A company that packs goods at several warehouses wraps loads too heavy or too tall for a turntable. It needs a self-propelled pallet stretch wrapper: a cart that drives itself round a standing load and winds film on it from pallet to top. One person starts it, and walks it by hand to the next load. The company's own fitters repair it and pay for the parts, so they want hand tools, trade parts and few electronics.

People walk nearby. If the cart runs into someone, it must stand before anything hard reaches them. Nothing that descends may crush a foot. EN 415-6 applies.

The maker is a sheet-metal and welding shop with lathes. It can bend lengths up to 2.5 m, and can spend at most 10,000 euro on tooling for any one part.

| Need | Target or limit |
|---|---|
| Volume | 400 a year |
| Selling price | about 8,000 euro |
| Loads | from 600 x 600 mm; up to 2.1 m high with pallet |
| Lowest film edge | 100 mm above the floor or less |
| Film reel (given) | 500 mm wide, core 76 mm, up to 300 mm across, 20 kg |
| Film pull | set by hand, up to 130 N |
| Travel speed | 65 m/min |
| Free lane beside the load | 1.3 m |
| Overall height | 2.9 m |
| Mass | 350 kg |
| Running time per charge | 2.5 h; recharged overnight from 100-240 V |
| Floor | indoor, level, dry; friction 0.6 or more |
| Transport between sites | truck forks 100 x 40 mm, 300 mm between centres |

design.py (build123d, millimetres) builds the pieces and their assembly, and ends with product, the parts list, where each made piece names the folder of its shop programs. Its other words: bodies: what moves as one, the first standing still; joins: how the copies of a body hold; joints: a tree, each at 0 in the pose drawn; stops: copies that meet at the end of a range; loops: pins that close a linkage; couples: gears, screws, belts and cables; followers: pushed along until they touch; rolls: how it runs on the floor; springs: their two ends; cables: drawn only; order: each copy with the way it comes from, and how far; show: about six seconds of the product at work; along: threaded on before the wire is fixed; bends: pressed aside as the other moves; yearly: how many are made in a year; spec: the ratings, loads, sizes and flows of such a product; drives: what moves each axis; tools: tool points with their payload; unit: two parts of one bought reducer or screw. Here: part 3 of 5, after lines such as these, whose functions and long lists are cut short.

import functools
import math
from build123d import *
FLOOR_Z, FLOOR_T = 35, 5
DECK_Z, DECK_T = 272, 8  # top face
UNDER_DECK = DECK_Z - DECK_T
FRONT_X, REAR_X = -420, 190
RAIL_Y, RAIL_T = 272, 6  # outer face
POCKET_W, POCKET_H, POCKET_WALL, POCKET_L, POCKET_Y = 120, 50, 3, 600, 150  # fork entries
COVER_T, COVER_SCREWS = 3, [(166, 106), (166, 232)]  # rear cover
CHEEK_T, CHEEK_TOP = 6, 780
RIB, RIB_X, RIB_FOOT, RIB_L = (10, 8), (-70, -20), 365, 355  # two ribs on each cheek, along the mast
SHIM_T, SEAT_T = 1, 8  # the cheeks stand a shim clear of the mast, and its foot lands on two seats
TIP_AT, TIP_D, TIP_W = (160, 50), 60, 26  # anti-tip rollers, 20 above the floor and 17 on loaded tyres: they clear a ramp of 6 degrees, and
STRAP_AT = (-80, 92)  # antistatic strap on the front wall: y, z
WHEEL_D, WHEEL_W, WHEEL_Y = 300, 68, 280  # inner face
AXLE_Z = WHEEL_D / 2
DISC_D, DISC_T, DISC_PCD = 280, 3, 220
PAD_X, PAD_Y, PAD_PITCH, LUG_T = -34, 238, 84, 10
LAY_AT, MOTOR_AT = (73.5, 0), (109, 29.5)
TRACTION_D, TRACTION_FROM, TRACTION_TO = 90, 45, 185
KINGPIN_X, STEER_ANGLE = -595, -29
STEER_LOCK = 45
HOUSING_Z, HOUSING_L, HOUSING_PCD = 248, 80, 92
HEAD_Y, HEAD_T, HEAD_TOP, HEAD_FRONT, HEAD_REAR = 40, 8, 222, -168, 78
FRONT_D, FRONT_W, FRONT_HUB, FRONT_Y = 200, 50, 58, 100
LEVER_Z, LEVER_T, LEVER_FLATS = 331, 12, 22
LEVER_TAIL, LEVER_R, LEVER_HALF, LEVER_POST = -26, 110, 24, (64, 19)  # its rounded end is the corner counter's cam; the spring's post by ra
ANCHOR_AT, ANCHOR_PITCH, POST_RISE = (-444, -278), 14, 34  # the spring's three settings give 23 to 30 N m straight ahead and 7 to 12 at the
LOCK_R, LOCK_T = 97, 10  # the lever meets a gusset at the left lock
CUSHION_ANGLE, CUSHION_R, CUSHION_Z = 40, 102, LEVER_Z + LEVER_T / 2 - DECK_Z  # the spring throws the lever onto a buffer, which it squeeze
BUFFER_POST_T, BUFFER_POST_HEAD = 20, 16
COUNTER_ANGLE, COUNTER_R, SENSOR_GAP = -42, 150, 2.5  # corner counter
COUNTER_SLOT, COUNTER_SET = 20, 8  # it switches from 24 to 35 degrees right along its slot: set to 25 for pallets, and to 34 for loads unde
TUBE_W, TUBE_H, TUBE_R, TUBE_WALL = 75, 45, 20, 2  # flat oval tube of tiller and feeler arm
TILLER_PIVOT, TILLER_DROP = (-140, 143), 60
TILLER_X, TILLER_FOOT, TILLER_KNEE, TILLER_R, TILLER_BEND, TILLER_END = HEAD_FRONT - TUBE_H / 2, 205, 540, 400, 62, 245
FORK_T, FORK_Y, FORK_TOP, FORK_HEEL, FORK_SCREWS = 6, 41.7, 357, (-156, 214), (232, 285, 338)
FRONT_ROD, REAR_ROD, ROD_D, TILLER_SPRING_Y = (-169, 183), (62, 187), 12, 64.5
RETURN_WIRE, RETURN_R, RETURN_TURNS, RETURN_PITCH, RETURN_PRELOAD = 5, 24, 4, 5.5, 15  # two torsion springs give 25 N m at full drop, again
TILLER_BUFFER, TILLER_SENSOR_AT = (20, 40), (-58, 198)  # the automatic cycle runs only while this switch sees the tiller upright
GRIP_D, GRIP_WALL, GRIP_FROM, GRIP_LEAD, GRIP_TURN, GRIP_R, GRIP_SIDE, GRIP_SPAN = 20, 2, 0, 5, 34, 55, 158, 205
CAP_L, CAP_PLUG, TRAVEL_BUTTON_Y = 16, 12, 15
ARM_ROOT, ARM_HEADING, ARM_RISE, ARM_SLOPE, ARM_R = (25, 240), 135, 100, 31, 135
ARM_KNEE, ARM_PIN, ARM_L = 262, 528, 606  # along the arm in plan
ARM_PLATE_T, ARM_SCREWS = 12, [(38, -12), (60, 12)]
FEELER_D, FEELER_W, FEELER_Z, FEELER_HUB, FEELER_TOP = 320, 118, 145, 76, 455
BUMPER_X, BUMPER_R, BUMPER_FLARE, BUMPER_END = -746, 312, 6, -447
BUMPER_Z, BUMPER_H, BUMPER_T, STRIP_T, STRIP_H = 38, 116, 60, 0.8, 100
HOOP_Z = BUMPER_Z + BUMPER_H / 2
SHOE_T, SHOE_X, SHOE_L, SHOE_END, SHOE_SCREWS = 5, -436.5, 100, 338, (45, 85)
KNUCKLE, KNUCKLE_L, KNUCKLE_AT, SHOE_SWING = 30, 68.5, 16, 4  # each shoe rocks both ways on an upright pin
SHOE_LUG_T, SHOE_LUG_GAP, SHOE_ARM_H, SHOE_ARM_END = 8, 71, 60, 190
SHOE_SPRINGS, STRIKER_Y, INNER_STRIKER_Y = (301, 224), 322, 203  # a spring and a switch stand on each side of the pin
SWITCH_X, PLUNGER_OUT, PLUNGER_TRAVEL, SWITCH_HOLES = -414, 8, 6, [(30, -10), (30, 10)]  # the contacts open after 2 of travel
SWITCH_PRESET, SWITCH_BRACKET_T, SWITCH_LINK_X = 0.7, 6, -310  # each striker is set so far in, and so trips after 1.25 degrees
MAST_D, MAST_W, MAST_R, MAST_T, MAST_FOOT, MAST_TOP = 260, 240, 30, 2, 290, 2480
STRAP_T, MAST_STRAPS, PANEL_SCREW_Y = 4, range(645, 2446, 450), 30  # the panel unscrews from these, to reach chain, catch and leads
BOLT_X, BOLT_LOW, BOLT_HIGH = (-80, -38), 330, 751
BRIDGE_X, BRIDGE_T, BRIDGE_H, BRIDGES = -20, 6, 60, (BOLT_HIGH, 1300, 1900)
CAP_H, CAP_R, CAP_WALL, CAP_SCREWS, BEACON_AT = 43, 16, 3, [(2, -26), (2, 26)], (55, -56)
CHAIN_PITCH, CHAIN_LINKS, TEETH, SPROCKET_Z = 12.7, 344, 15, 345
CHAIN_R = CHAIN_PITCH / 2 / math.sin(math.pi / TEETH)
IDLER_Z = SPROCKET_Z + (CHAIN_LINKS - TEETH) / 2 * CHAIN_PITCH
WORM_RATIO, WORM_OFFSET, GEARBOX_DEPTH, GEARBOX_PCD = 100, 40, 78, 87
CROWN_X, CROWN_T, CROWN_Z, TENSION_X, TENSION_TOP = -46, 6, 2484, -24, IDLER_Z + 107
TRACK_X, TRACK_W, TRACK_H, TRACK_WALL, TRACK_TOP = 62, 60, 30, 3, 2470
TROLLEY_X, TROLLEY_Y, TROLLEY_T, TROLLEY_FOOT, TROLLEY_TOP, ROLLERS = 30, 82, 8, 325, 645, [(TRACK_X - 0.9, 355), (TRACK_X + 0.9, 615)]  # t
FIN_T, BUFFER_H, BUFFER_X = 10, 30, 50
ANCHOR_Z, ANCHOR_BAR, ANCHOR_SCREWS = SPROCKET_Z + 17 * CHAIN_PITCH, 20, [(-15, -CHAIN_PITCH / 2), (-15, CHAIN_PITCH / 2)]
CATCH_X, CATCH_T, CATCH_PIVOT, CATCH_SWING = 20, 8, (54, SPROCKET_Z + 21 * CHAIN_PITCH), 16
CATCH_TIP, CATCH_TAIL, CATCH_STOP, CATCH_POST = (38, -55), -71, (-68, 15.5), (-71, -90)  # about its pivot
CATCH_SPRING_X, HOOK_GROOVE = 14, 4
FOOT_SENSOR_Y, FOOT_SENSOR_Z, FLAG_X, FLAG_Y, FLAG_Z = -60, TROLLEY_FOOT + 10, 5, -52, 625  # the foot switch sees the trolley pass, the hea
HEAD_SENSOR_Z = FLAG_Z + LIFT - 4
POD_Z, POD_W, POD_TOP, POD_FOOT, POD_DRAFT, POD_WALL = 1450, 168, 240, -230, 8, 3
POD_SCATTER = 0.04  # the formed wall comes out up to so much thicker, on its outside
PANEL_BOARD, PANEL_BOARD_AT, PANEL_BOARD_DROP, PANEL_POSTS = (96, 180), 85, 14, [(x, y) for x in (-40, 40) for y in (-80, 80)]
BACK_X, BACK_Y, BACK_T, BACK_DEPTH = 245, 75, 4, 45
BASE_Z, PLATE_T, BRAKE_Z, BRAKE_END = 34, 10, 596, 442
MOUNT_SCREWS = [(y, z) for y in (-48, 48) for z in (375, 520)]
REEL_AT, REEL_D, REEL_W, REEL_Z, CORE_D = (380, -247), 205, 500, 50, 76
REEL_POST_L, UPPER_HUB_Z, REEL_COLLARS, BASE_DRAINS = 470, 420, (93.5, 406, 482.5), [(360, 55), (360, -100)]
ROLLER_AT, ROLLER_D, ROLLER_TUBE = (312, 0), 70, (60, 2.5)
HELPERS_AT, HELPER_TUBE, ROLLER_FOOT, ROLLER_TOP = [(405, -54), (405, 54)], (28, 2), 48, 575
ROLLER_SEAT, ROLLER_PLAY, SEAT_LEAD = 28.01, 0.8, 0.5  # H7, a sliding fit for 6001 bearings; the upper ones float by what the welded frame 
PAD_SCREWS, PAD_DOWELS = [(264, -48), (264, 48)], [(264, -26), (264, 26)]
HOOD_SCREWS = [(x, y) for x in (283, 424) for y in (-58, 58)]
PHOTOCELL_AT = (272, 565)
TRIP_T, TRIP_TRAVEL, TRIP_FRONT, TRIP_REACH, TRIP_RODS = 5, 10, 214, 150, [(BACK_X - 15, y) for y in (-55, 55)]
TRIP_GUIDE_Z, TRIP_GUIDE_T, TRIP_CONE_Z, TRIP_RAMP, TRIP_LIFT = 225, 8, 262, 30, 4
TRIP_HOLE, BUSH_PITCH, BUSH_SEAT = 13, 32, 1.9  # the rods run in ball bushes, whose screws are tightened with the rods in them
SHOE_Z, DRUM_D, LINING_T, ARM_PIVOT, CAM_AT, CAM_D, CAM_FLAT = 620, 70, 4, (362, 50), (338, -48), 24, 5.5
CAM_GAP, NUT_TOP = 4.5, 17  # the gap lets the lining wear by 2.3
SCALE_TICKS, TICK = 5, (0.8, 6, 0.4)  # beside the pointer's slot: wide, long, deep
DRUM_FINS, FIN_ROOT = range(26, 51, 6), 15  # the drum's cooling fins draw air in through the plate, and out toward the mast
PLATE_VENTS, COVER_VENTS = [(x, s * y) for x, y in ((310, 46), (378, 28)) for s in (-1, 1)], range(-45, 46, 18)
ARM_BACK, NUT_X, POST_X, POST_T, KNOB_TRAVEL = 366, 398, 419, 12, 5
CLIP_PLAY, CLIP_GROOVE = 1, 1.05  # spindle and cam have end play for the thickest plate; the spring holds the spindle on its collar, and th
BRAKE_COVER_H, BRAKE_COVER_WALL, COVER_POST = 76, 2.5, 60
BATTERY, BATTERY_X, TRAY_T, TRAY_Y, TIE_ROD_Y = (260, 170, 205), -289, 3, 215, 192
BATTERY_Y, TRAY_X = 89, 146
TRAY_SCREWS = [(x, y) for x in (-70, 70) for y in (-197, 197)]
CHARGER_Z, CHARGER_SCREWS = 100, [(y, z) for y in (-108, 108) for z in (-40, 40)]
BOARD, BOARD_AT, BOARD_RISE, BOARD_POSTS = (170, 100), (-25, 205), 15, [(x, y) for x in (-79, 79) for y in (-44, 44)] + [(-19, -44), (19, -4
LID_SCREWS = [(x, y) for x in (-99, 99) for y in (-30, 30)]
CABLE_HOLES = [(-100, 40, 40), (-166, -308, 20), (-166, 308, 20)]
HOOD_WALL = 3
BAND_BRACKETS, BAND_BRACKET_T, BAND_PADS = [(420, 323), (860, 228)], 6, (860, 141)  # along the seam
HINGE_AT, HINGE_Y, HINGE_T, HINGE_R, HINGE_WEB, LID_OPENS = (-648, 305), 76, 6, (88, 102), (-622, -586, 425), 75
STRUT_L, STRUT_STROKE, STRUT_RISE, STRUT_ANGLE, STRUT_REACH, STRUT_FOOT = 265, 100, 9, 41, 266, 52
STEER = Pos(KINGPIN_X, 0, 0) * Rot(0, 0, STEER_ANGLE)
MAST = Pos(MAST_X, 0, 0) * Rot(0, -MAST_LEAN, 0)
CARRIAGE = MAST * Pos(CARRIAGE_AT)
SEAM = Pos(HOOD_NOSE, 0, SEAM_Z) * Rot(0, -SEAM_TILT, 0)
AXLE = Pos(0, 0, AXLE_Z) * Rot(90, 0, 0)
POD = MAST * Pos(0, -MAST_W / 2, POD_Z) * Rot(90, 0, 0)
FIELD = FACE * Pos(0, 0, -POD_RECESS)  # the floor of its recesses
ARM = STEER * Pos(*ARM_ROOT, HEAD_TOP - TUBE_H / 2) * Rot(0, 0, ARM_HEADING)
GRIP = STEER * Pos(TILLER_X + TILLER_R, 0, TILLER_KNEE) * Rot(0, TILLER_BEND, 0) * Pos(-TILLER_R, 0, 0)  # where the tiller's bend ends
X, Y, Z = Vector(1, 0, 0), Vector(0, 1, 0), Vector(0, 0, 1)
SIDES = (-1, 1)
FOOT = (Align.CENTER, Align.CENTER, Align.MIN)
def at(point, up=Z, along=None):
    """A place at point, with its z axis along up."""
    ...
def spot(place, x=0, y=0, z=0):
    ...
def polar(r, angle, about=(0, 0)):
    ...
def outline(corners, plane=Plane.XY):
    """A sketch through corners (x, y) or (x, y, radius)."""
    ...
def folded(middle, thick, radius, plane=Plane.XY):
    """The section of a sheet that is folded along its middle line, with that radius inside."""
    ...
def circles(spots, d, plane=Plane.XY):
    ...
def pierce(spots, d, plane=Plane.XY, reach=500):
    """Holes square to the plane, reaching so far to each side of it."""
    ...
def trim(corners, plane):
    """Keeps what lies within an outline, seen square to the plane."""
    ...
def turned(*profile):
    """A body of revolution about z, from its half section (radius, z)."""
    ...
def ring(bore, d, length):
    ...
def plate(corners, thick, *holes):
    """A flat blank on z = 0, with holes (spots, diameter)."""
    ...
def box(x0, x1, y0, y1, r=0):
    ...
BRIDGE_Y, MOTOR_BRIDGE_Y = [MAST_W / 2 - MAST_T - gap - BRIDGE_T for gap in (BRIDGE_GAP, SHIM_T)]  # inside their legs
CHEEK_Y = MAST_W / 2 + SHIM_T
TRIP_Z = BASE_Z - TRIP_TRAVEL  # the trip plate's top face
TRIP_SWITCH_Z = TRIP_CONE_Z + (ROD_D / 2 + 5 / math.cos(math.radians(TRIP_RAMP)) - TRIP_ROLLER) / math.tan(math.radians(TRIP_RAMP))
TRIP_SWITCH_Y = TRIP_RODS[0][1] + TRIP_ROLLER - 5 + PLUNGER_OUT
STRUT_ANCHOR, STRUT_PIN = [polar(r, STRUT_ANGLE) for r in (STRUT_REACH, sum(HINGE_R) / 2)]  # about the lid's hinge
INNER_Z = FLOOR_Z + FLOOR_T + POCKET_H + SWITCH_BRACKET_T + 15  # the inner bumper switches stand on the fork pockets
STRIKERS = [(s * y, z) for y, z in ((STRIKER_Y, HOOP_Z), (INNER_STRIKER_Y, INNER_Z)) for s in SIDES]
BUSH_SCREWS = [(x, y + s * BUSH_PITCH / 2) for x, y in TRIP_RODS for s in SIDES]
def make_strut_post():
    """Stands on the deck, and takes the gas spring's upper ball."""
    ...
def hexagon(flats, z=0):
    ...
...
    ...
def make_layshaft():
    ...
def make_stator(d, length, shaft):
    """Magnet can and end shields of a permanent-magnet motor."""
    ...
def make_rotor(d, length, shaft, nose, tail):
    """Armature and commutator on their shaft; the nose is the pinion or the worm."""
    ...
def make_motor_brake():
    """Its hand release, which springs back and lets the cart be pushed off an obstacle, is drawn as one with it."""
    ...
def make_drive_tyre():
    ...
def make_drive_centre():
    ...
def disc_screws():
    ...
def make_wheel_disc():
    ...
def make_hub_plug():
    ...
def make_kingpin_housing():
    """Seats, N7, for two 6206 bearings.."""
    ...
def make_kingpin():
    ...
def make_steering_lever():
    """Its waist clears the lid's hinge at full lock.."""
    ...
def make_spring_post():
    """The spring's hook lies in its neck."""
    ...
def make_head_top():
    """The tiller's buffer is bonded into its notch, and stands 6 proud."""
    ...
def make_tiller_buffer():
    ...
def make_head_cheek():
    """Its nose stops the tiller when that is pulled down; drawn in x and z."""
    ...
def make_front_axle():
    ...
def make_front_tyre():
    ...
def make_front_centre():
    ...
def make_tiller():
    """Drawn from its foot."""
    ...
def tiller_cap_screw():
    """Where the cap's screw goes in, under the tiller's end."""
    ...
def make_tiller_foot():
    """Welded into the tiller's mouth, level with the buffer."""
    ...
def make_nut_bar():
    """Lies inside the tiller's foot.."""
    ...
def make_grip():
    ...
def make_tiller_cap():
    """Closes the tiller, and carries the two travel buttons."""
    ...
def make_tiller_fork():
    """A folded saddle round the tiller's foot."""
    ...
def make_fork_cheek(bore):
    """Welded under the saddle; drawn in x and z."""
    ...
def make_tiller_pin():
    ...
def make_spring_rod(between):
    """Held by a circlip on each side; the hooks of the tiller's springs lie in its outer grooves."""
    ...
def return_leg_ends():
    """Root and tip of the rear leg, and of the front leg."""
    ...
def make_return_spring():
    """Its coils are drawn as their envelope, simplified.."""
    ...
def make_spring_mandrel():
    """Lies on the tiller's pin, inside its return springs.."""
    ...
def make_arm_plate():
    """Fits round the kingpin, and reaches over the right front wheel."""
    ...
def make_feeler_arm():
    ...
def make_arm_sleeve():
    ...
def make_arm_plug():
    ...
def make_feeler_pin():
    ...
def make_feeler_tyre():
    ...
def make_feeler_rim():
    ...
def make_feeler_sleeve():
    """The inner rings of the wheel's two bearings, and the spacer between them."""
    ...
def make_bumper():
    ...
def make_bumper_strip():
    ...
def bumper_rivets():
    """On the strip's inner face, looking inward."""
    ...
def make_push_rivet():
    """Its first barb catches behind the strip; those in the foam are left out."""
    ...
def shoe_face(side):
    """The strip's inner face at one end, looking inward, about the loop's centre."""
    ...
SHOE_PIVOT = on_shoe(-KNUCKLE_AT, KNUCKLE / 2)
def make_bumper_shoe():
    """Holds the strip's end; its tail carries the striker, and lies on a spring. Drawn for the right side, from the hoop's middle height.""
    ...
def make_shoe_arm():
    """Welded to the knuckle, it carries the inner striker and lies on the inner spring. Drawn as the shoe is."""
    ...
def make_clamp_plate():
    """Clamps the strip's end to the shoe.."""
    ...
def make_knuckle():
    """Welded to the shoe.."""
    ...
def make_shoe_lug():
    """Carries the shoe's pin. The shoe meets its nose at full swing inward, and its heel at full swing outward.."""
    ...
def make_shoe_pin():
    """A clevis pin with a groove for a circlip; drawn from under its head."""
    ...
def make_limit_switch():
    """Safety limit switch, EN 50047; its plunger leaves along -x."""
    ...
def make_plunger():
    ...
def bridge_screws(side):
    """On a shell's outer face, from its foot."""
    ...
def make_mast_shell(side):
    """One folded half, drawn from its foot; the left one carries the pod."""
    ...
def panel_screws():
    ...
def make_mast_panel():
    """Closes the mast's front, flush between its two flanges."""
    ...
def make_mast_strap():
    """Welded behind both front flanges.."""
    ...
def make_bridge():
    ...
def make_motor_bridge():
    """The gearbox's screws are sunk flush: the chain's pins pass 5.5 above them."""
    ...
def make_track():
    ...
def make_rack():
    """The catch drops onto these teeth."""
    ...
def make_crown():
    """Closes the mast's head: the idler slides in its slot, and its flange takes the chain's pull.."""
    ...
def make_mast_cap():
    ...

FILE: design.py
def make_push_button():
    """For a hole of 22; the panel's face is at z = 0."""
    return turned((0, 4), (9, 4, 1), (9, 2.5), (11, 2.5), (12.5, 1.5), (12.5, 0), (11, 0), (11, -16), (9, -16), (9, -32), (0, -32))


def make_panel_nut(d):
    with BuildPart() as nut:
        extrude(hexagon(d + 3), amount=3)
        Cylinder(d / 2, 3, align=FOOT, mode=Mode.SUBTRACT)
    return nut.part


def make_stop_body():
    with BuildPart() as body:
        add(turned((0, 2), (7, 2), (7, 11), (14.75, 11), (14.75, 3), (24, 1.5), (24, 0), (11, 0), (11, -18), (0, -18)))
        with Locations((0, 0, -46)):
            Box(18, 12, 28, align=FOOT)
    return body.part


def make_stop_head():
    return turned((0, 39), (20, 37, 4), (20, 24, 1), (15, 20), (6.95, 20), (6.95, 7), (0, 7))


# ---- Film carriage ----
def make_carriage_back():
    x, y = BACK_X + BACK_T / 2, BACK_Y - BACK_T / 2
    with BuildPart() as back:
        extrude(folded([(BACK_X + BACK_DEPTH, -y), (x, -y), (x, y), (BACK_X + BACK_DEPTH, y)], BACK_T, BACK_T, Plane.XY.offset(BASE_Z + PLATE_T)), amount=BRAKE_Z - BASE_Z - 2 * PLATE_T, dir=Z)
        pierce(MOUNT_SCREWS, 11, Plane.YZ)
        pierce([(0, PHOTOCELL_AT[1])], 20, Plane.YZ)
        pierce([(TRIP_SWITCH_Y + y, TRIP_SWITCH_Z + z) for y, z in SWITCH_HOLES], 4, Plane.YZ)
        pierce([PHOTOCELL_AT], 18.5, Plane.XZ.offset(-y), 5)
    return back.part


def make_carriage_pad():
    return plate(box(BACK_X, BACK_X + BACK_DEPTH, -BACK_Y, BACK_Y, 6), PLATE_T, (PAD_SCREWS, 8), (PAD_DOWELS, 6))


def bearing_spots():
    return [ROLLER_AT, *HELPERS_AT]


def bearing_seat():
    """What is bored out for a roller's bearing, under z = 0."""
    r = ROLLER_SEAT / 2
    return turned((0, 0), (r + SEAT_LEAD, 0), (r, -SEAT_LEAD), (r, -8), (0, -8))


def base_outline():
    (x, y), side = REEL_AT, BACK_Y + 6
    return [(TRIP_FRONT, side, 8), (TRIP_FRONT, -side, 8), (BACK_X, -side, 20), (x - 55, y - 48, 40), (x + 45, y - 48, 40), (BRAKE_END, side, 15)]


def carriage_base_blank():
    return plate(base_outline(), PLATE_T, ([REEL_AT], 20.3), (bearing_spots(), 22), (BASE_DRAINS, 6.6), (TRIP_RODS, TRIP_HOLE), (BUSH_SCREWS, 4))

def make_carriage_base():
    with BuildPart() as base:
        add(carriage_base_blank())
        with Locations(*[(x, y, PLATE_T) for x, y in bearing_spots()]):
            add(bearing_seat(), mode=Mode.SUBTRACT)
    return base.part


def trip_plate_blank():
    """Follows the base, and reaches out to a full reel's rim."""
    (x, y), side, r = REEL_AT, BACK_Y + 6, TRIP_REACH
    corners = [(TRIP_FRONT, side, 8), (TRIP_FRONT, -side, 8), (BACK_X, -side, 15), (x - r, y + 45), (x - r, y - r, r - 10), (x + r, y - r, r - 10), (x + r, y + 45), (BRAKE_END, side, 15)]
    return plate(corners, TRIP_T)


def make_trip_plate():
    """Hangs under the whole base and a full reel by its own weight, of 52 N with its rods. At its far rim 63 N lift it, and bend it by 5.6 there and 3.5 at the base's corner, so the lift stands with 1.5 of the gap left.."""
    with BuildPart() as part:
        add(trip_plate_blank())
        with Locations(*[at((x, y, 0), -Z) for x, y in TRIP_RODS]):
            CounterSinkHole(6 / 2, 1.12 * 5, TRIP_T + 1, 90)
    return part.part


def make_trip_guide():
    y = BACK_Y + 6
    return plate([(TRIP_FRONT, -y, 8), (BACK_X, -y, 4), (BACK_X, y, 4), (TRIP_FRONT, y, 8)], TRIP_GUIDE_T, (TRIP_RODS, TRIP_HOLE), (BUSH_SCREWS, 4))


def make_trip_rod():
    """Hardened shaft, h6, tapped at its foot."""
    r, groove, cone = ROD_D / 2, TRIP_GUIDE_Z + TRIP_GUIDE_T - 0.05 - TRIP_Z, TRIP_CONE_Z - TRIP_Z
    tip = (round(r - 7 * math.tan(math.radians(TRIP_RAMP)), 2), cone + 7)
    return turned((0, 14), (2.1, 14), (2.1, 12), (2.5, 12), (2.5, 0), (r - 0.3, 0), (r, 0.3), (r, groove), (5.75, groove), (5.75, groove + 1.1), (r, groove + 1.1), (r, cone), tip, (0, cone + 7))


def post_screws():
    return [(POST_X + POST_T / 2, s * 16) for s in SIDES]


def brake_plate_blank():
    return plate(box(BACK_X + 3, BRAKE_END, -BACK_Y, BACK_Y, 12), PLATE_T, (bearing_spots(), 22), (PAD_SCREWS, 9), (HOOD_SCREWS, 5), ([ARM_PIVOT], 8), ([CAM_AT], 10), (post_screws(), 6.6),
                 (PAD_DOWELS, 6.02), (PLATE_VENTS, 16))


def make_brake_plate():
    with BuildPart() as part:
        add(brake_plate_blank())
        with Locations(*[at((x, y, 0), -Z) for x, y in bearing_spots()]):
            add(bearing_seat(), mode=Mode.SUBTRACT)
    return part.part


def make_roller_tube(d, wall):
    return ring(d - 2 * wall, d, ROLLER_TOP - ROLLER_FOOT)


def make_roller_sleeve():
    return ring(ROLLER_TUBE[0] + 0.1, ROLLER_D, ROLLER_TOP - ROLLER_FOOT - 8)


def journal(tube, neck, seat, stub=0):
    """Bonded into a roller's tube, with both seats held in line by a jig; its seat is j5, for a 6001 bearing. Drawn from the tube's end."""
    d, wall = tube
    r, end = d / 2 - wall - 0.15, neck + seat + stub
    beyond = [(6, neck + seat), (5.985, neck + seat + 2), (5.985, end - 0.5)] if stub else [(6, end - 0.5)]
    shield = [(8, neck - 3), (12, neck - 3), (12, neck - 0.8), (8, neck - 0.8)] * (neck > 4)  # keeps shreds of film off the bearing
    return turned((0, -20), (r - 1, -20), (r, -18), (r, 0), (d / 2 - 0.2, 0), (d / 2 - 0.2, 2), (8, 2), *shield, (8, neck), (6, neck), *beyond, (5.5, end), (0, end))


def make_foot_journal(tube):
    return journal(tube, ROLLER_FOOT - BASE_Z - PLATE_T, 8)


def make_helper_journal():
    return journal(HELPER_TUBE, BRAKE_Z - ROLLER_TOP - ROLLER_PLAY, 8)


def brake_journal_blank():
    return journal(ROLLER_TUBE, BRAKE_Z - ROLLER_TOP - ROLLER_PLAY, 9, SHOE_Z + 17 + ROLLER_PLAY - BRAKE_Z)


def make_brake_journal():
    with BuildPart() as part:
        add(brake_journal_blank())
        with Locations((-10, 0, SHOE_Z + 13 - ROLLER_TOP)):  # a flat for the drum's set screw
            Box(10, 14, 22, align=FOOT, mode=Mode.SUBTRACT)
    return part.part


def drum_blank():
    r, top = DRUM_D / 2, DRUM_FINS[-1] + 2
    fins = [p for z in DRUM_FINS for p in ((FIN_ROOT, z), (r, z), (r, z + 2), (FIN_ROOT, z + 2))]
    return turned((6, -12), (r - 0.5, -12), (r, -11.5), (r, 12), (FIN_ROOT, 12), *fins[:-1], (6, top))


def make_drum():
    with BuildPart() as drum:
        add(drum_blank())
        extrude(circles([(0, 19)], 6, Plane.YZ), amount=-20, mode=Mode.SUBTRACT)
    return drum.part


def make_brake_arm():
    """Carries the lining; the cam lifts its free end."""
    face, (px, py) = CAM_AT[0] + CAM_FLAT + CAM_GAP, ARM_PIVOT
    corners = [(face, CAM_AT[1] - 8, 2), (face + 10, CAM_AT[1] - 8, 2), (ARM_BACK + 3, -18), (ARM_BACK + 3, -13), (ARM_BACK, -13), (ARM_BACK, 13), (ARM_BACK + 3, 13), (px + 12, py + 12, 10), (px - 12, py + 12, 10), (face - 4, 24), (face - 4, -24), (face, -32)]
    return plate(corners, 20, ([ARM_PIVOT], 10.1), ([ROLLER_AT], DRUM_D + 2 * LINING_T))


def make_lining():
    with BuildPart() as lining:
        add(ring(DRUM_D, DRUM_D + 2 * LINING_T - 0.1, 20))
        trim([(0, 0), polar(60, -32), polar(60, 32)], Plane.XY)
    return lining.part


def cam_blank():
    """Drawn from the top of the brake plate; its pivot has play for what hardening moves it."""
    top, groove = BRAKE_COVER_H + 26, -PLATE_T - CLIP_PLAY
    return turned((0, groove - 3.5), (4.4, groove - 3.5), (4.9, groove - 3), (4.9, groove - CLIP_GROOVE), (4, groove - CLIP_GROOVE), (4, groove), (4.9, groove),
                  (4.9, 0), (CAM_D / 2, 0), (CAM_D / 2, 28), (5, 28), (5, top - 0.5), (4.5, top), (0, top))


def make_cam():
    with BuildPart() as cam:
        add(cam_blank())
        with Locations((CAM_FLAT + 5, 0, 2)):
            Box(10, 30, 26, align=FOOT, mode=Mode.SUBTRACT)
        with Locations((9, 0, BRAKE_COVER_H + 8)):
            Box(10, 30, 24, align=FOOT, mode=Mode.SUBTRACT)
    return cam.part


def make_release_lever():
    with BuildPart() as lever:
        add(turned((0, 0), (17, 0), (15, 28, 4), (0, 28)))
        extrude(outline([(0, -12), (45, -7, 60), (88, -11, 9), (88, 11, 9), (45, 7, 60), (0, 12)], Plane.XY.offset(19)), amount=9, dir=Z)
        with BuildSketch():
            Circle(4.96)
            add(outline(box(4, 8, -8, 8)), mode=Mode.SUBTRACT)
        extrude(amount=17, mode=Mode.SUBTRACT)
    return lever.part


def make_spindle():
    """Drawn from the post's inner face: M10 in the pressure nut, a collar, and M8 for the knob."""
    groove = POST_T + CLIP_PLAY
    return turned((0, -47), (4, -47), (5, -46), (5, -7), (3.8, -7), (3.8, -4), (9, -4), (9, 0), (4.97, 0), (4.97, groove), (4, groove), (4, groove + CLIP_GROOVE), (4.97, groove + CLIP_GROOVE),
                  (4.97, 24), (3.1, 24), (3.1, 26.5), (4, 26.5), (4, 45.2), (3.2, 46), (0, 46))


def make_pressure_nut():
    """Slides on the brake plate, which keeps it from turning; drawn about the spindle."""
    low = BRAKE_Z + PLATE_T + 0.2 - SHOE_Z
    with BuildPart() as nut:
        add(plate([(-17, low), (17, low), (17, NUT_TOP, 3), (-17, NUT_TOP, 3)], 10, ([(0, 0)], 10)))
        extrude(circles([(12, 5)], 4, Plane.XZ.offset(-NUT_TOP)), amount=10, mode=Mode.SUBTRACT)
    return nut.part


def make_spindle_post():
    low = BRAKE_Z + PLATE_T - SHOE_Z
    with BuildPart() as post:
        add(plate([(-23, low), (23, low), (23, 13, 8), (-23, 13, 8)], POST_T, ([(0, 0)], 10.1)))
        extrude(circles([(s * 16, POST_T / 2) for s in SIDES], 6, Plane.XZ.offset(-low)), amount=-12, mode=Mode.SUBTRACT)
        extrude(circles([(s * 16, POST_T / 2) for s in SIDES], 5, Plane.XZ.offset(-low)), amount=-13.5, mode=Mode.SUBTRACT)
    return post.part


def make_knob():
    with BuildPart() as knob:
        add(turned((0, 30), (30, 30, 5), (30, 14, 3), (11, 10), (10, 0), (0, 0)))
        pierce([polar(38, a) for a in range(0, 360, 60)], 26)
        pierce([(0, 0)], 8, reach=16)
    return knob.part


def brake_cover_body(inset):
    """The brake cover as a solid, so far inside its skin; it has a raised pad round the lever."""
    with BuildPart() as body:
        extrude(outline(box(BACK_X + 3 + inset, BRAKE_END - inset, inset - BACK_Y, BACK_Y - inset, 14 - inset)), amount=BRAKE_COVER_H - inset, taper=1.5, dir=Z)
        fillet(body.faces().sort_by(Axis.Z)[-1].edges(), 9 - inset)
        with BuildSketch(Plane.XY.offset(BRAKE_COVER_H - inset)):
            with Locations((CAM_AT[0] - 11, CAM_AT[1] + 4)):
                SlotCenterToCenter(22, 42 - 2 * inset)
        extrude(amount=5, taper=20)
    return body.part


def brake_cover_wells(grow):
    """The four wells that sink its screws."""
    with BuildPart() as wells:
        floor = COVER_POST + BRAKE_COVER_WALL - grow
        extrude(circles(HOOD_SCREWS, 10 + 2 * grow, Plane.XY.offset(floor)), amount=BRAKE_COVER_H - floor - grow / 2, taper=-1)
    return wells.part


def brake_cover_slot():
    return outline(box(NUT_X + 5 - KNOB_TRAVEL - 5, NUT_X + 5 + KNOB_TRAVEL + 5, 9, 15, 2.9), Plane.XY.offset(BRAKE_COVER_H - BRAKE_COVER_WALL))


def make_brake_cover():
    with BuildPart() as cover:
        add(brake_cover_body(0))
        add(brake_cover_body(BRAKE_COVER_WALL), mode=Mode.SUBTRACT)
        add(brake_cover_wells(BRAKE_COVER_WALL))
        add(brake_cover_wells(0), mode=Mode.SUBTRACT)
        pierce(HOOD_SCREWS, 5.5)
        pierce([CAM_AT], 10.6)
        extrude(brake_cover_slot(), amount=BRAKE_COVER_WALL, dir=Z, mode=Mode.SUBTRACT)
        with Locations((NUT_X + 5, 20, BRAKE_COVER_H)):
            with GridLocations(2 * KNOB_TRAVEL / (SCALE_TICKS - 1), 0, SCALE_TICKS, 1):
                Box(*TICK, align=(Align.CENTER, Align.CENTER, Align.MAX), mode=Mode.SUBTRACT)
        for notch in cover_notches():
            extrude(notch, amount=20, dir=X, mode=Mode.SUBTRACT)
    return cover.part


def cover_notches():
    """Open to the rim: one for the spindle, and the vents toward the mast."""
    high = SHOE_Z - BRAKE_Z - PLATE_T + 6
    vents = [outline([(y - 4, 0), (y + 4, 0), (y + 3, 58, 2.5), (y - 3, 58, 2.5)], Plane.YZ.offset(BACK_X - 5)) for y in COVER_VENTS]
    return [outline([(-7, 0), (7, 0), (6, high, 5.5), (-6, high, 5.5)], Plane.YZ.offset(BRAKE_END - 10)), *vents]


def make_photocell():
    with BuildPart() as cell:
        add(turned((0, 16), (9, 16), (9, -30), (4, -34), (0, -34)))
        extrude(hexagon(24), amount=4)
    return cell.part


def make_reel_post():
    with BuildPart() as post:
        Cylinder(10, REEL_POST_L, align=FOOT)
    return post.part


def make_lower_hub():
    """Seats a core of 76; its chamfer clears the post's weld."""
    rise = REEL_Z - BASE_Z - PLATE_T - 2
    return turned((16, 0), (49, 0), (49, rise), (37, rise), (37, rise + 30), (30, rise + 45), (10.15, rise + 45), (10.15, 6))


def make_upper_hub():
    return turned((10.15, 0), (37, 0), (37, 40), (24, 62), (10.15, 62))


def make_core():
    return ring(CORE_D, CORE_D + 12, REEL_W + 4)


def make_film():
    return turned((CORE_D / 2 + 6, 2), (REEL_D / 2, 2, 4), (REEL_D / 2, REEL_W + 2, 4), (CORE_D / 2 + 6, REEL_W + 2))


# ---- Electrics ----
def make_battery():
    with BuildPart() as battery:
        extrude(outline(box(-BATTERY[0] / 2, BATTERY[0] / 2, -BATTERY[1] / 2, BATTERY[1] / 2, 6)), amount=BATTERY[2] - 25, dir=Z)
    return battery.part


def make_battery_lid():
    with BuildPart() as lid:
        extrude(outline(box(-BATTERY[0] / 2, BATTERY[0] / 2, -BATTERY[1] / 2, BATTERY[1] / 2, 6)), amount=25, dir=Z)
        fillet(lid.faces().sort_by(Axis.Z)[-1].edges(), 3)
        extrude(circles([(s * 100, 0) for s in SIDES], 18, Plane.XY.offset(25)), amount=10)  # terminals, M6
        extrude(circles([(s * x, 45) for s in SIDES for x in (40, 70, 100)], 20, Plane.XY.offset(25)), amount=2)  # vents
    return lid.part


def make_battery_tray():
    """The batteries stand in its two windows; its wall carries the charger."""
    x = TRAY_X - TRAY_T / 2
    with BuildPart() as tray:
        extrude(folded([(-TRAY_X, TRAY_T / 2), (x, TRAY_T / 2), (x, 175)], TRAY_T, TRAY_T, Plane.XZ), amount=TRAY_Y, both=True)
        with BuildSketch():
            with Locations(*[(0, s * BATTERY_Y) for s in SIDES]):
                RectangleRounded(BATTERY[0] + 0.6, BATTERY[1] + 0.6, 5)
        extrude(amount=TRAY_T, mode=Mode.SUBTRACT)
        pierce(TRAY_SCREWS + [(0, s * TIE_ROD_Y) for s in SIDES], 9, reach=10)
        pierce([(y, CHARGER_Z + z) for y, z in CHARGER_SCREWS], 5.5, Plane.YZ.offset(x), 5)
    return tray.part


def make_battery_clamp():
    with BuildPart() as clamp:
        extrude(folded([(-22, 22), (-22, 1.5), (22, 1.5), (22, 22)], 3, 3, Plane.XZ), amount=TIE_ROD_Y + 15, both=True)
        pierce([(0, s * TIE_ROD_Y) for s in SIDES], 9)
    return clamp.part


def make_charger():
    with BuildPart() as charger:
        add(plate(box(-118, 118, -55, 55, 4), 2, (CHARGER_SCREWS, 5.5)))
        extrude(outline(box(-98, 98, -55, 55, 4)), amount=46, dir=Z)
        with Locations(*[(x, 0, 46) for x in range(-84, 85, 14)]):  # fins
            Box(3, 100, 8, align=FOOT)
        with Locations((-60, 55, 24)):  # mains inlet, IEC 60320 C14
            Box(24, 30, 16, mode=Mode.SUBTRACT)
    return charger.part


def on_foot(corners, high):
    """A small unit on a foot with two screw holes."""
    with BuildPart() as unit:
        add(plate(box(-14, 14, -38, 38, 4), 3, ([(0, s * 30) for s in SIDES], 5.5)))
        extrude(outline(corners), amount=high, dir=Z)
    return unit.part


def make_contactor():
    with BuildPart() as contactor:
        add(on_foot(box(-25, 25, -21, 21, 5), 62))
        extrude(circles([(s * 14, 0) for s in SIDES], 6, Plane.XY.offset(62)), amount=12)
    return contactor.part


def make_breaker():
    with BuildPart() as breaker:
        add(on_foot(box(-30, 30, -13, 13, 4), 22))
        extrude(circles([(s * 18, 0) for s in SIDES], 6, Plane.XY.offset(22)), amount=10)
        extrude(outline(box(-4, 4, -9, 9, 2), Plane.XY.offset(22)), amount=7, dir=Z)  # its lever
    return breaker.part


def make_fuse_holder():
    with BuildPart() as holder:
        add(on_foot(box(-13, 13, -20, 20, 3), 24))
        with Locations(*[(s * 6, 0, 24) for s in SIDES]):  # two blade fuses
            Box(5, 19, 6, align=FOOT)
    return holder.part


def make_siren():
    with BuildPart() as siren:
        add(on_foot(box(-22, 22, -22, 22, 21), 36))
        pierce([(0, 0)], 12, Plane.XY.offset(36), 8)
    return siren.part


def make_safety_relay():
    with BuildPart() as relay:
        add(on_foot(box(-49.5, 49.5, -11.25, 11.25, 1), 75))
        extrude(outline(box(-30, 30, -11.25, 11.25, 1), Plane.XY.offset(75)), amount=38, dir=Z)
    return relay.part


def make_main_board():
    return plate(box(-BOARD[0] / 2, BOARD[0] / 2, -BOARD[1] / 2, BOARD[1] / 2), 1.6, (BOARD_POSTS, 4.3))


def make_board_cover():
    """A folded hat, open at its sides for the leads and the air."""
    x, high = BOARD[0] / 2 + 3, 52
    with BuildPart() as cover:
        extrude(folded([(-x - 19, 0.75), (-x, 0.75), (-x, high), (x, high), (x, 0.75), (x + 19, 0.75)], 1.5, 1.5, Plane.XZ), amount=BOARD[1] / 2 + 2, both=True)
        pierce(LID_SCREWS, 5.5, reach=5)
    return cover.part


# ---- Where the pieces stand ----
def flank(y):
    """For a blank that is drawn in x and z; its thickness runs to the left from y."""
    return at((0, y, 0), -Y, X)


def between(start, end, clear=0, hooks=None):
    """The place and the length of a spring between two points, so far short of each."""
    line = Vector(end) - Vector(start)
    return at(Vector(start) + line.normalized() * clear, line, hooks), round(line.length - 2 * clear, 2)


WHEELS = [AXLE, AXLE * Rot(180, 0, 0)]  # left, right
MOTOR = AXLE * Pos(*MOTOR_AT, TRACTION_FROM)
KINGPIN = Pos(KINGPIN_X, 0, HOUSING_Z)
FRONT_AXLE = [STEER * at((0, 0, FRONT_D / 2), s * Y, X) for s in SIDES]
TILLER_HINGE = [STEER * at((TILLER_PIVOT[0], 0, TILLER_PIVOT[1]), s * Y, X) for s in SIDES]
RODS = [(STEER * at((x, 0, z), s * Y, X), grip) for (x, z), grip in ((FRONT_ROD, FORK_Y + FORK_T), (REAR_ROD, HEAD_Y)) for s in SIDES]
TILLER_TIP = GRIP * Pos(0, 0, TILLER_END)
FEELER = Pos(*tuple(spot(ARM, ARM_PIN))[:2], FEELER_Z)
FEELER_NUTS = [ARM * at((ARM_PIN, 0, ARM_RISE + s * TUBE_H / 2), s * Z) for s in SIDES]
POSTS = [Pos(*spot(STEER, *polar(*LEVER_POST), LEVER_Z + LEVER_T)), Pos(*ANCHOR_AT, LEVER_Z + LEVER_T)]
COUNTER = at((*polar(COUNTER_R, COUNTER_ANGLE, (KINGPIN_X, 0)), LEVER_Z + LEVER_T / 2), (*polar(1, COUNTER_ANGLE), 0), (*polar(1, COUNTER_ANGLE + 90), 0))
CORNER_SENSOR = COUNTER * at((COUNTER_SET, 0, LEVER_R + SENSOR_GAP - COUNTER_R), -Z)
RIGHT_LOCK, LEFT_LOCK = [Pos(KINGPIN_X, 0, DECK_Z) * Rot(0, 0, s * angle) * Pos(r, s * LEVER_HALF, 0) * Rot(0, 0, s * 90) for s, angle, r in ((-1, CUSHION_ANGLE, CUSHION_R), (1, STEER_LOCK, LOCK_R))]
RETURNS = [TILLER_HINGE[0] * Pos(0, 0, z) for z in (RETURN_WIRE / 2 + 0.5, -RETURN_WIRE / 2 - 0.5 - return_leg_ends()[1][0].Z)]
TILLER_SENSOR = STEER * at((TILLER_SENSOR_AT[0], 1 - HEAD_Y, TILLER_SENSOR_AT[1]), -Y, X)
TIPS = [at((TIP_AT[0], s * (RAIL_Y - RAIL_T), TIP_AT[1]), -s * Y) for s in SIDES]
BUMPER = Pos(BUMPER_X, 0, HOOP_Z)
SHOES = [Pos(0, 0, HOOP_Z) * Rot(turn, 0, 0) for turn in (180, 0)]  # left, right
SHOE_PINS = [Pos(SHOE_PIVOT[0], s * SHOE_PIVOT[1], HOOP_Z) for s in SIDES]
BUMPER_SWITCHES = [Pos(SWITCH_X, y, z) for y, z in STRIKERS]  # outer left and right, inner left and right
GEAR = MAST * at((BRIDGE_X, 0, SPROCKET_Z), X)
LIFT_MOTOR = GEAR * at((WORM_OFFSET, 58, -GEARBOX_DEPTH / 2), Y)
CHAIN, IDLER = [MAST * at((0, 0, z), X) for z in (SPROCKET_Z, IDLER_Z)]
CATCH = MAST * at((CATCH_X, *CATCH_PIVOT), X)
TRACK_ROLLERS = [MAST * at((x, s * TROLLEY_Y, z), s * Y) for s in SIDES for x, z in ROLLERS]
LIFT_SENSORS = [MAST * at((x - SENSOR_GAP, y, z), X) for x, y, z in ((TROLLEY_X, FOOT_SENSOR_Y, FOOT_SENSOR_Z), (FLAG_X, FLAG_Y, HEAD_SENSOR_Z))]
SENSOR_NUTS = [MAST * at((BRIDGE_X + BRIDGE_T, FOOT_SENSOR_Y, FOOT_SENSOR_Z), X), MAST * at((CROWN_X, FLAG_Y, HEAD_SENSOR_Z), -X)]
ANCHOR, HANGER = [MAST * at((0, CHAIN_R, z), X) for z in (ANCHOR_Z, CATCH_PIVOT[1])]
MAST_BOLTS = [MAST * at((x, s * (CHEEK_Y + CHEEK_T), z), s * Y) for s in SIDES for z in (BOLT_LOW, BOLT_HIGH) for x in BOLT_X]
SHIMS = [MAST * Pos(0, 0, z) * flank(s * y + SHIM_T / 2) for y, heights in ((MAST_W / 2 - MAST_T - SHIM_T / 2, [BOLT_LOW]), (CHEEK_Y - SHIM_T / 2, [BOLT_LOW, BOLT_HIGH])) for s in SIDES for z in heights]
CAP_TOP = MAST * Pos(0, 0, MAST_TOP + CAP_H)
PANEL = POD * FIELD * Pos(0, 0, POD_SCATTER)
BEHIND_PANEL = POD * FIELD * Pos(0, 0, -POD_WALL - PANEL_BOARD_DROP)
HEAD_Z = BRAKE_Z + PLATE_T
BRAKE_AXIS = CARRIAGE * Pos(0, 0, SHOE_Z)
TRIP_SWITCH = CARRIAGE * at((TRIP_RODS[0][0], TRIP_SWITCH_Y, TRIP_SWITCH_Z), -X, Y)
TRIP_BUSHES = [CARRIAGE * at((x, y, z), up) for z, up in ((BASE_Z + PLATE_T, Z), (TRIP_GUIDE_Z, -Z)) for x, y in TRIP_RODS]
TRAY = Pos(BATTERY_X, 0, DECK_Z)
BATTERIES = [TRAY * Pos(0, s * BATTERY_Y, 0) for s in SIDES]
CHARGER = TRAY * at((TRAY_X, 0, CHARGER_Z), X)
MAIN_BOARD = Pos(*BOARD_AT, DECK_Z + BOARD_RISE)
HINGE = Pos(HINGE_AT[0], 0, HINGE_AT[1])
LUG_Y = HINGE_Y - HINGE_T - 0.5
STRUT_ENDS = [HINGE * at((x, HINGE_Y, z), Y, -Vector(STRUT_PIN[0], 0, STRUT_PIN[1])) for x, z in (STRUT_ANCHOR, STRUT_PIN)]  # tube, rod
STRUT_SHUT = STRUT_REACH - sum(HINGE_R) / 2

# Springs: place and fitted length, then wire, outside diameter, active coils and free length
STEERING_ENDS = [spot(post, 0, 0, POST_RISE) for post in POSTS]
TILLER_ENDS = [[spot(STEER, x, s * TILLER_SPRING_Y, z) for x, z in (FRONT_ROD, REAR_ROD)] for s in SIDES]
BUMPER_ENDS = [[spot(shoe, x, y) for x in (SHOE_X, FRONT_X)] for y in SHOE_SPRINGS for shoe in SHOES]
RETURN_ENDS = [[spot(place, *leg[1]) for leg in return_leg_ends()[::-1]] for place in RETURNS]
CATCH_ENDS = [spot(CATCH, CATCH_TAIL, z, CATCH_SPRING_X - CATCH_X) for z in (CATCH_POST[1], 0)]
BRAKE_ENDS = [spot(BRAKE_AXIS, x) for x in (ARM_BACK, NUT_X)]
SPRINGS = {
    "Steering spring": (*between(*STEERING_ENDS, 8), 5.5, 52, 21, 203),
    "Tiller spring": (*between(*TILLER_ENDS[0], ROD_D / 2), 2.8, 16, 60, 204),
    "Bumper spring": (*between(*BUMPER_ENDS[0]), 2.2, 17, 2.5, 19.8),
    "Catch spring": (*between(*CATCH_ENDS, 4), 1.2, 10, 30, 50),
    "Brake spring": (*between(*BRAKE_ENDS), 3.5, 25, 4, 39),
}


def make_spring(name):
    _, fitted, wire, d, _, _ = SPRINGS[name]
    return make_ring(d - 2 * wire, d, fitted)


if __name__ == "__main__":
    assembly = Compound(children=[
        # Chassis
        Pos(0, 0, FLOOR_Z) * make_floor(),  # Floor-1
        *[flank(y) * make_rail() for y in (RAIL_T - RAIL_Y, RAIL_Y)],  # Rail
        Pos(0, 0, UNDER_DECK) * make_deck(),  # Deck-1
        Pos() * make_front_wall(),  # Front wall-1
        *[Pos(REAR_X - POCKET_L, s * POCKET_Y, FLOOR_Z + FLOOR_T + POCKET_H / 2) * make_fork_pocket() for s in SIDES],  # Fork pocket
        *[at((PAD_X - LUG_T, s * PAD_Y, AXLE_Z), X) * make_axle_lug() for s in SIDES],  # Axle lug
        *[flank(y) * make_mast_cheek() for y in (-CHEEK_Y, CHEEK_Y + CHEEK_T)],  # Mast cheek
        *[MAST * Pos(x, s * (CHEEK_Y + CHEEK_T + RIB[1] / 2), RIB_FOOT) * make_cheek_rib() for s in SIDES for x in RIB_X],  # Cheek rib
        *[flank(y) * make_mast_seat() for y in (SEAT_T - CHEEK_Y, CHEEK_Y)],  # Mast seat
        *[shoe * Pos(0, 0, z) * make_shoe_lug() for shoe in SHOES for z in (SHOE_LUG_GAP / 2, -SHOE_LUG_GAP / 2 - SHOE_LUG_T)],  # Shoe lug
        *[switch * at((0, 0, up * (15 + SWITCH_BRACKET_T / 2)), s * Z) * Pos(0, 0, -SWITCH_BRACKET_T / 2) * make_switch_bracket() for switch, s, up in zip(BUMPER_SWITCHES, 2 * SIDES, (1, 1, -1, -1))],  # Switch bracket
        Pos() * make_corner_cover(),  # Corner cover-1
        *[HINGE * flank(y) * make_hinge_lug() for y in (6 - LUG_Y, LUG_Y)],  # Hinge lug
        HINGE * flank(HINGE_Y) * make_strut_post(),  # Strut post-1
        *[Pos(*spot(SEAM, BAND_BRACKETS[0][0], s * BAND_BRACKETS[0][1], -HOOD_WALL - BAND_BRACKET_T / 2)) * make_hood_bracket(0) for s in SIDES],  # Front hood bracket
        *[Pos(*spot(SEAM, BAND_BRACKETS[1][0], s * BAND_BRACKETS[1][1], -HOOD_WALL - BAND_BRACKET_T / 2)) * make_hood_bracket(1) for s in SIDES],  # Rear hood bracket
        POSTS[1] * make_spring_bracket(),  # Spring bracket-1
        COUNTER * make_sensor_bracket(),  # Sensor bracket-1
        LEFT_LOCK * flank(LOCK_T / 2) * make_steering_stop(),  # Steering stop-1
        RIGHT_LOCK * flank(BUFFER_POST_T / 2) * make_buffer_post(),  # Buffer post-1
        RIGHT_LOCK * at((BUFFER_H, 0, CUSHION_Z), -X) * make_buffer(),  # Steering buffer-1
        Pos() * make_rear_cover(),  # Rear cover-1
        *[at((x, s * (RAIL_Y + COVER_T), z), s * Y) * make_button_screw(6, 10) for s in SIDES for x, z in COVER_SCREWS],  # Rear cover screw
        at((FRONT_X, *STRAP_AT), -X, -Y) * make_strap(),  # Antistatic strap-1
        at((FRONT_X - 3, *STRAP_AT), -X) * make_button_screw(4, 8),  # Strap screw-1

        Pos(*CABLE_HOLES[0][:2], DECK_Z) * make_grommet(CABLE_HOLES[0][2], 32, DECK_T, 45),  # Motor lead grommet-1
        *[Pos(x, y, DECK_Z) * make_grommet(d, 15, DECK_T, 23) for x, y, d in CABLE_HOLES[1:]],  # Switch lead grommet
        *[at((SWITCH_LINK_X, s * RAIL_Y, INNER_Z), s * Y) * make_grommet(12, 8, RAIL_T, 14) for s in SIDES],  # Rail grommet
        *[tip * make_ring(10.2, 15, TIP_W) for tip in TIPS],  # Tip roller sleeve
        *[tip * make_tip_roller() for tip in TIPS],  # Tip roller
        *[tip * at((0, 0, -RAIL_T), -Z) * make_bolt(10, 45) for tip in TIPS],  # Tip roller bolt
        *[tip * Pos(0, 0, TIP_W) * make_nut(10, 8.4, 3) for tip in TIPS],  # Tip roller nut
        # Traction
        AXLE * make_axle_case(),  # Axle case-1
        AXLE * make_differential(),  # Differential-1
        AXLE * Pos(*LAY_AT, 0) * make_layshaft(),  # Layshaft-1
        MOTOR * make_stator(TRACTION_D, TRACTION_TO - TRACTION_FROM, 12),  # Traction stator-1
        MOTOR * make_rotor(TRACTION_D, TRACTION_TO - TRACTION_FROM, 12, 29, 34),  # Traction rotor-1
        AXLE * Pos(*MOTOR_AT, TRACTION_TO) * make_motor_brake(),  # Traction brake-1
        *[wheel * make_half_shaft() for wheel in WHEELS],  # Half shaft
        *[wheel * Pos(0, 0, WHEEL_Y - 20) * make_bearing(25, 52, 15, False) for wheel in WHEELS],  # Axle bearing inner
        *[wheel * Pos(0, 0, WHEEL_Y - 20) * make_bearing(25, 52, 15, True) for wheel in WHEELS],  # Axle bearing outer
        *[wheel * Pos(0, 0, WHEEL_Y - 5) * make_ring(29.4, 52, 7) for wheel in WHEELS],  # Axle seal
        *[at((PAD_X + 12, s * PAD_Y, AXLE_Z + t * PAD_PITCH / 2), X) * make_bolt(10, 25) for s in SIDES for t in SIDES],  # Axle bolt
        *[wheel * Pos(8.5, 0, WHEEL_Y + 8) * make_key(8, 7, 32) for wheel in WHEELS],  # Wheel key
        *[wheel * Pos(0, 0, WHEEL_Y) * make_drive_centre() for wheel in WHEELS],  # Drive wheel
        *[wheel * Pos(0, 0, WHEEL_Y) * make_drive_tyre() for wheel in WHEELS],  # Drive tyre
        *[wheel * Pos(0, 0, WHEEL_Y + 44) * make_ring(17, 30, 3) for wheel in WHEELS],  # Wheel washer
        *[wheel * Pos(0, 0, WHEEL_Y + 47) * make_nut(16, 14.8, 4.8) for wheel in WHEELS],  # Wheel nut
        *[wheel * Pos(0, 0, WHEEL_Y + WHEEL_W) * make_wheel_disc() for wheel in WHEELS],  # Wheel disc
        *[wheel * Pos(x, y, WHEEL_Y + WHEEL_W + DISC_T) * make_button_screw(5, 12) for wheel in WHEELS for x, y in disc_screws()],  # Disc screw
        *[wheel * Pos(0, 0, WHEEL_Y + WHEEL_W + DISC_T) * make_hub_plug() for wheel in WHEELS],  # Hub plug
        # Steering
        KINGPIN * make_kingpin_housing(),  # Kingpin housing-1
        *[KINGPIN * Pos(*polar(HOUSING_PCD / 2, a), 36) * make_cap_screw(8, 20) for a in range(45, 360, 90)],  # Housing screw
        *[KINGPIN * Pos(0, 0, z) * make_bearing(30, 62, 16, False) for z in (0, HOUSING_L - 16)],  # Kingpin bearing inner
        *[KINGPIN * Pos(0, 0, z) * make_bearing(30, 62, 16, True) for z in (0, HOUSING_L - 16)],  # Kingpin bearing outer
        KINGPIN * Pos(0, 0, 16) * make_ring(30.2, 38, HOUSING_L - 32),  # Kingpin spacer-1
        KINGPIN * Pos(0, 0, HOUSING_L) * make_ring(30.2, 40, LEVER_Z - HOUSING_Z - HOUSING_L),  # Kingpin shim-1
        STEER * Pos(0, 0, HEAD_TOP) * make_kingpin(),  # Kingpin-1
        STEER * Pos(0, 0, LEVER_Z) * make_steering_lever(),  # Steering lever-1
        STEER * Pos(0, 0, LEVER_Z + LEVER_T) * make_ring(21, 37, 3),  # Kingpin washer-1
        STEER * Pos(0, 0, LEVER_Z + LEVER_T + 3) * make_nut(20, 18, 6),  # Kingpin nut-1
        *[STEER * at((0, 0, z), s * Z) * make_bush(9.6, 12, 15, 1.5, 9) for z, s in ((LEVER_Z + LEVER_T + 27.5, 1), (HEAD_TOP - 16, -1))],  # Kingpin lead bush
        *[post * make_spring_post() for post in POSTS],  # Spring post
        *[post * at((0, 0, -under), -Z) * make_nut(8, 6.8, 2.4) for post, under in zip(POSTS, (LEVER_T, 6))],  # Spring post nut
        SPRINGS["Steering spring"][0] * make_spring("Steering spring"),  # Steering spring-1
        CORNER_SENSOR * make_sensor(),  # Corner sensor-1
        *[COUNTER * Pos(COUNTER_SET, 0, z) * make_nut(12, 6) for z in (6, -6)],  # Corner sensor nut
        STEER * Pos(0, 0, HEAD_TOP - HEAD_T) * make_head_top(),  # Head top-1
        STEER * Pos(HEAD_FRONT, 0, HEAD_TOP - HEAD_T) * make_tiller_buffer(),  # Tiller buffer-1
        TILLER_SENSOR * make_sensor(30),  # Tiller sensor-1
        TILLER_SENSOR * at((0, 0, 1 - HEAD_T), -Z) * make_nut(12, 6),  # Tiller sensor nut-1
        *[STEER * flank(y) * make_head_cheek() for y in (HEAD_T - HEAD_Y, HEAD_Y)],  # Head cheek
        FRONT_AXLE[0] * make_front_axle(),  # Front axle-1
        *[axle * Pos(0, 0, FRONT_Y) * make_front_centre() for axle in FRONT_AXLE],  # Front wheel
        *[axle * Pos(0, 0, FRONT_Y) * make_front_tyre() for axle in FRONT_AXLE],  # Front tyre
        *[axle * Pos(0, 0, FRONT_Y + FRONT_HUB / 2 + 0.5) * make_ring(10.5, 40, 3) for axle in FRONT_AXLE],  # Front washer
        *[axle * Pos(0, 0, FRONT_Y + FRONT_HUB / 2 + 3.5) * make_bolt(10, 20) for axle in FRONT_AXLE],  # Front wheel screw
        # Tiller
        STEER * Pos(TILLER_X, 0, TILLER_FOOT) * make_tiller(),  # Tiller-1
        STEER * Pos(TILLER_X, 0, HEAD_TOP - HEAD_T) * make_tiller_foot(),  # Tiller foot-1
        *[GRIP * at((0, s * TUBE_W / 2, GRIP_FROM), s * X, s * Y) * make_grip() for s in SIDES],  # Grip
        STEER * make_tiller_fork(),  # Tiller fork-1
        STEER * flank(-FORK_Y) * make_fork_cheek(16.25),  # Left fork cheek-1
        STEER * flank(FORK_Y + FORK_T) * make_fork_cheek(12.5),  # Right fork cheek-1
        STEER * at((TILLER_X - TUBE_H / 2 + TUBE_WALL, 0, 0), X) * make_nut_bar(),  # Nut bar-1
        *[STEER * at((TILLER_X - TUBE_H / 2 - FORK_T, 0, z), -X) * make_bolt(8, 20) for z in FORK_SCREWS],  # Tiller screw
        *[hinge * Pos(0, 0, HEAD_Y) * make_bush(16, 18, 24, 1, 12) for hinge in TILLER_HINGE],  # Tiller bush
        TILLER_HINGE[1] * Pos(0, 0, -FORK_Y - FORK_T - 0.2) * make_tiller_pin(),  # Tiller pin-1
        TILLER_HINGE[1] * Pos(0, 0, FORK_Y + FORK_T) * make_nut(12, 6),  # Tiller pin nut-1
        RODS[0][0] * make_spring_rod(RODS[0][1]),  # Front spring rod-1
        RODS[2][0] * make_spring_rod(RODS[2][1]),  # Rear spring rod-1
        *[rod * Pos(0, 0, grip + 0.15) * make_circlip(11.5, 16, 1) for rod, grip in RODS],  # Rod clip
        *[between(*ends, ROD_D / 2, Z)[0] * make_spring("Tiller spring") for ends in TILLER_ENDS],  # Tiller spring
        TILLER_HINGE[0] * make_spring_mandrel(),  # Spring mandrel-1
        *[place * make_return_spring() for place in RETURNS],  # Return spring
        TILLER_TIP * make_tiller_cap(),  # Tiller cap-1
        STEER * Pos(TILLER_X, 0, TILLER_FOOT) * tiller_cap_screw() * make_tapping_screw(2.9, 6.5),  # Tiller cap screw-1
        *[TILLER_TIP * Pos(0, s * TRAVEL_BUTTON_Y, CAP_L) * make_push_button() for s in SIDES],  # Travel button
        *[TILLER_TIP * Pos(0, s * TRAVEL_BUTTON_Y, CAP_L - 6) * make_panel_nut(22) for s in SIDES],  # Travel button nut
        # Feeler
        STEER * Pos(0, 0, HEAD_TOP) * make_arm_plate(),  # Arm plate-1
        *[STEER * Pos(x, y, HEAD_TOP + ARM_PLATE_T) * make_bolt(10, 35) for x, y in ARM_SCREWS],  # Arm screw
        *[STEER * at((x, y, HEAD_TOP - HEAD_T), -Z) * make_nut(10, 8.4, 3) for x, y in ARM_SCREWS],  # Arm nut
        ARM * make_feeler_arm(),  # Feeler arm-1
        ARM * Pos(ARM_PIN, 0, ARM_RISE - TUBE_H / 2 + TUBE_WALL) * make_arm_sleeve(),  # Arm sleeve-1
        ARM * at((ARM_L, 0, ARM_RISE), X, Z) * make_arm_plug(),  # Arm plug-1
        FEELER * Pos(0, 0, FEELER_HUB / 2) * make_feeler_pin(),  # Feeler pin-1
        *[place * make_ring(25, 44, 4) for place in FEELER_NUTS],  # Feeler washer
        *[place * Pos(0, 0, 4) * make_nut(24, 12) for place in FEELER_NUTS],  # Feeler nut
        FEELER * make_feeler_rim(),  # Feeler rim-1
        FEELER * make_feeler_tyre(),  # Feeler tyre-1
        FEELER * Pos(0, 0, -FEELER_HUB / 2) * make_feeler_sleeve(),  # Feeler sleeve-1
        FEELER * at((0, 0, -FEELER_HUB / 2), -Z) * make_ring(17, 30, 3),  # Feeler bolt washer-1
        FEELER * at((0, 0, -FEELER_HUB / 2 - 3), -Z) * make_bolt(16, 100),  # Feeler bolt-1
        # Bumper
        Pos(BUMPER_X, 0, BUMPER_Z) * make_bumper(),  # Bumper-1
        BUMPER * make_bumper_strip(),  # Bumper strip-1
        *[BUMPER * place * Pos(0, 0, 0.1) * make_push_rivet() for place in bumper_rivets()],  # Bumper rivet
        *[shoe * make_bumper_shoe() for shoe in SHOES],  # Bumper shoe
        *[shoe * Pos(BUMPER_X, 0, 0) * shoe_face(1) * Pos(0, 0, -STRIP_T - SHOE_T) * make_clamp_plate() for shoe in SHOES],  # Clamp plate
        *[BUMPER * shoe_face(s) * Pos(-s * x, 0, SHOE_T) * make_button_screw(6, 10) for s in SIDES for x in SHOE_SCREWS],  # Shoe screw
        *[shoe * Pos(*SHOE_PIVOT, 0) * Rot(0, 0, BUMPER_FLARE) * make_knuckle() for shoe in SHOES],  # Knuckle
        *[shoe * make_shoe_arm() for shoe in SHOES],  # Shoe arm
        *[pin * at((0, 0, s * KNUCKLE_L / 2), s * Z) * make_bush(12.03, 14.03, 20, 1, 9) for pin in SHOE_PINS for s in SIDES],  # Knuckle bush
        *[pin * Pos(0, 0, SHOE_LUG_GAP / 2 + SHOE_LUG_T) * make_shoe_pin() for pin in SHOE_PINS],  # Shoe pin
        *[pin * Pos(0, 0, -SHOE_LUG_GAP / 2 - SHOE_LUG_T - 1.35) * make_circlip(11.5, 16, 1) for pin in SHOE_PINS],  # Shoe pin clip
        *[at(end, s * X) * make_cap_screw(6, 8) for ends in BUMPER_ENDS for end, s in zip(ends, (1, -1))],  # Spring seat
        *[between(*ends)[0] * make_spring("Bumper spring") for ends in BUMPER_ENDS],  # Bumper spring
        *[switch * at((SWITCH_PRESET - PLUNGER_OUT - 4, 0, 0), X, Z) * make_bolt(6, 16) for switch in BUMPER_SWITCHES],  # Striker
        *[at((SHOE_X, y, z), X, Z) * make_nut(6, 3) for y, z in STRIKERS],  # Striker nut
        *[switch * make_limit_switch() for switch in BUMPER_SWITCHES],  # Bumper switch
        *[switch * at((SWITCH_PRESET - PLUNGER_OUT, 0, 0), X) * make_plunger() for switch in BUMPER_SWITCHES],  # Switch plunger
        *[switch * at((x, y, up * 15), up * Z) * make_cap_screw(4, 35) for switch, up in zip(BUMPER_SWITCHES, (-1, -1, 1, 1)) for x, y in SWITCH_HOLES],  # Switch screw
        # Mast
        MAST * Pos(0, 0, MAST_FOOT) * make_mast_shell(-1),  # Left mast shell-1
        MAST * Pos(0, 0, MAST_FOOT) * make_mast_shell(1),  # Right mast shell-1
        *[MAST * Pos(TRACK_X, s * (MAST_W / 2 - MAST_T), MAST_FOOT) * Rot(0, 0, 90 + 90 * s) * make_track() for s in SIDES],  # Track
        MAST * at((CATCH_X, 0, 0), X) * make_rack(),  # Catch rack-1
        *[MAST * Pos(0, 0, z) * make_bridge() for z in BRIDGES],  # Bridge
        MAST * Pos(0, 0, BOLT_LOW) * make_motor_bridge(),  # Motor bridge-1
        *[MAST * at((x, s * y, z), -s * Y, Z) * make_weld_nut() for y, z in ((MOTOR_BRIDGE_Y, BOLT_LOW), (BRIDGE_Y, BOLT_HIGH)) for s in SIDES for x in BOLT_X],  # Bridge nut
        *[place * make_mast_shim() for place in SHIMS],  # Mast shim
        *[MAST * Pos(0, 0, MAST_FOOT) * place * make_sunk_screw(3, 8) for s in SIDES for place in bridge_screws(s)],  # Bridge screw
        MAST * make_crown(),  # Crown-1
        *[MAST * at((MAST_T - MAST_D / 2, 0, z), X) * make_mast_strap() for z in MAST_STRAPS],  # Mast strap
        MAST * at((-MAST_D / 2, 0, 0), X) * make_mast_panel(),  # Mast panel-1
        *[MAST * at((-MAST_D / 2, y, z), -X) * make_sunk_screw(3, 8) for y, z in panel_screws()],  # Mast panel screw
        *[place * make_ring(13, 24, 2.5) for place in MAST_BOLTS],  # Mast washer
        *[place * Pos(0, 0, 2.5) * make_bolt(12, 30) for place in MAST_BOLTS],  # Mast bolt
        MAST * Pos(0, 0, MAST_TOP) * make_mast_cap(),  # Mast cap-1
        *[MAST * Pos(x, y, CROWN_Z + CROWN_T) * make_standoff(6, 30, 6) for x, y in CAP_SCREWS],  # Cap post
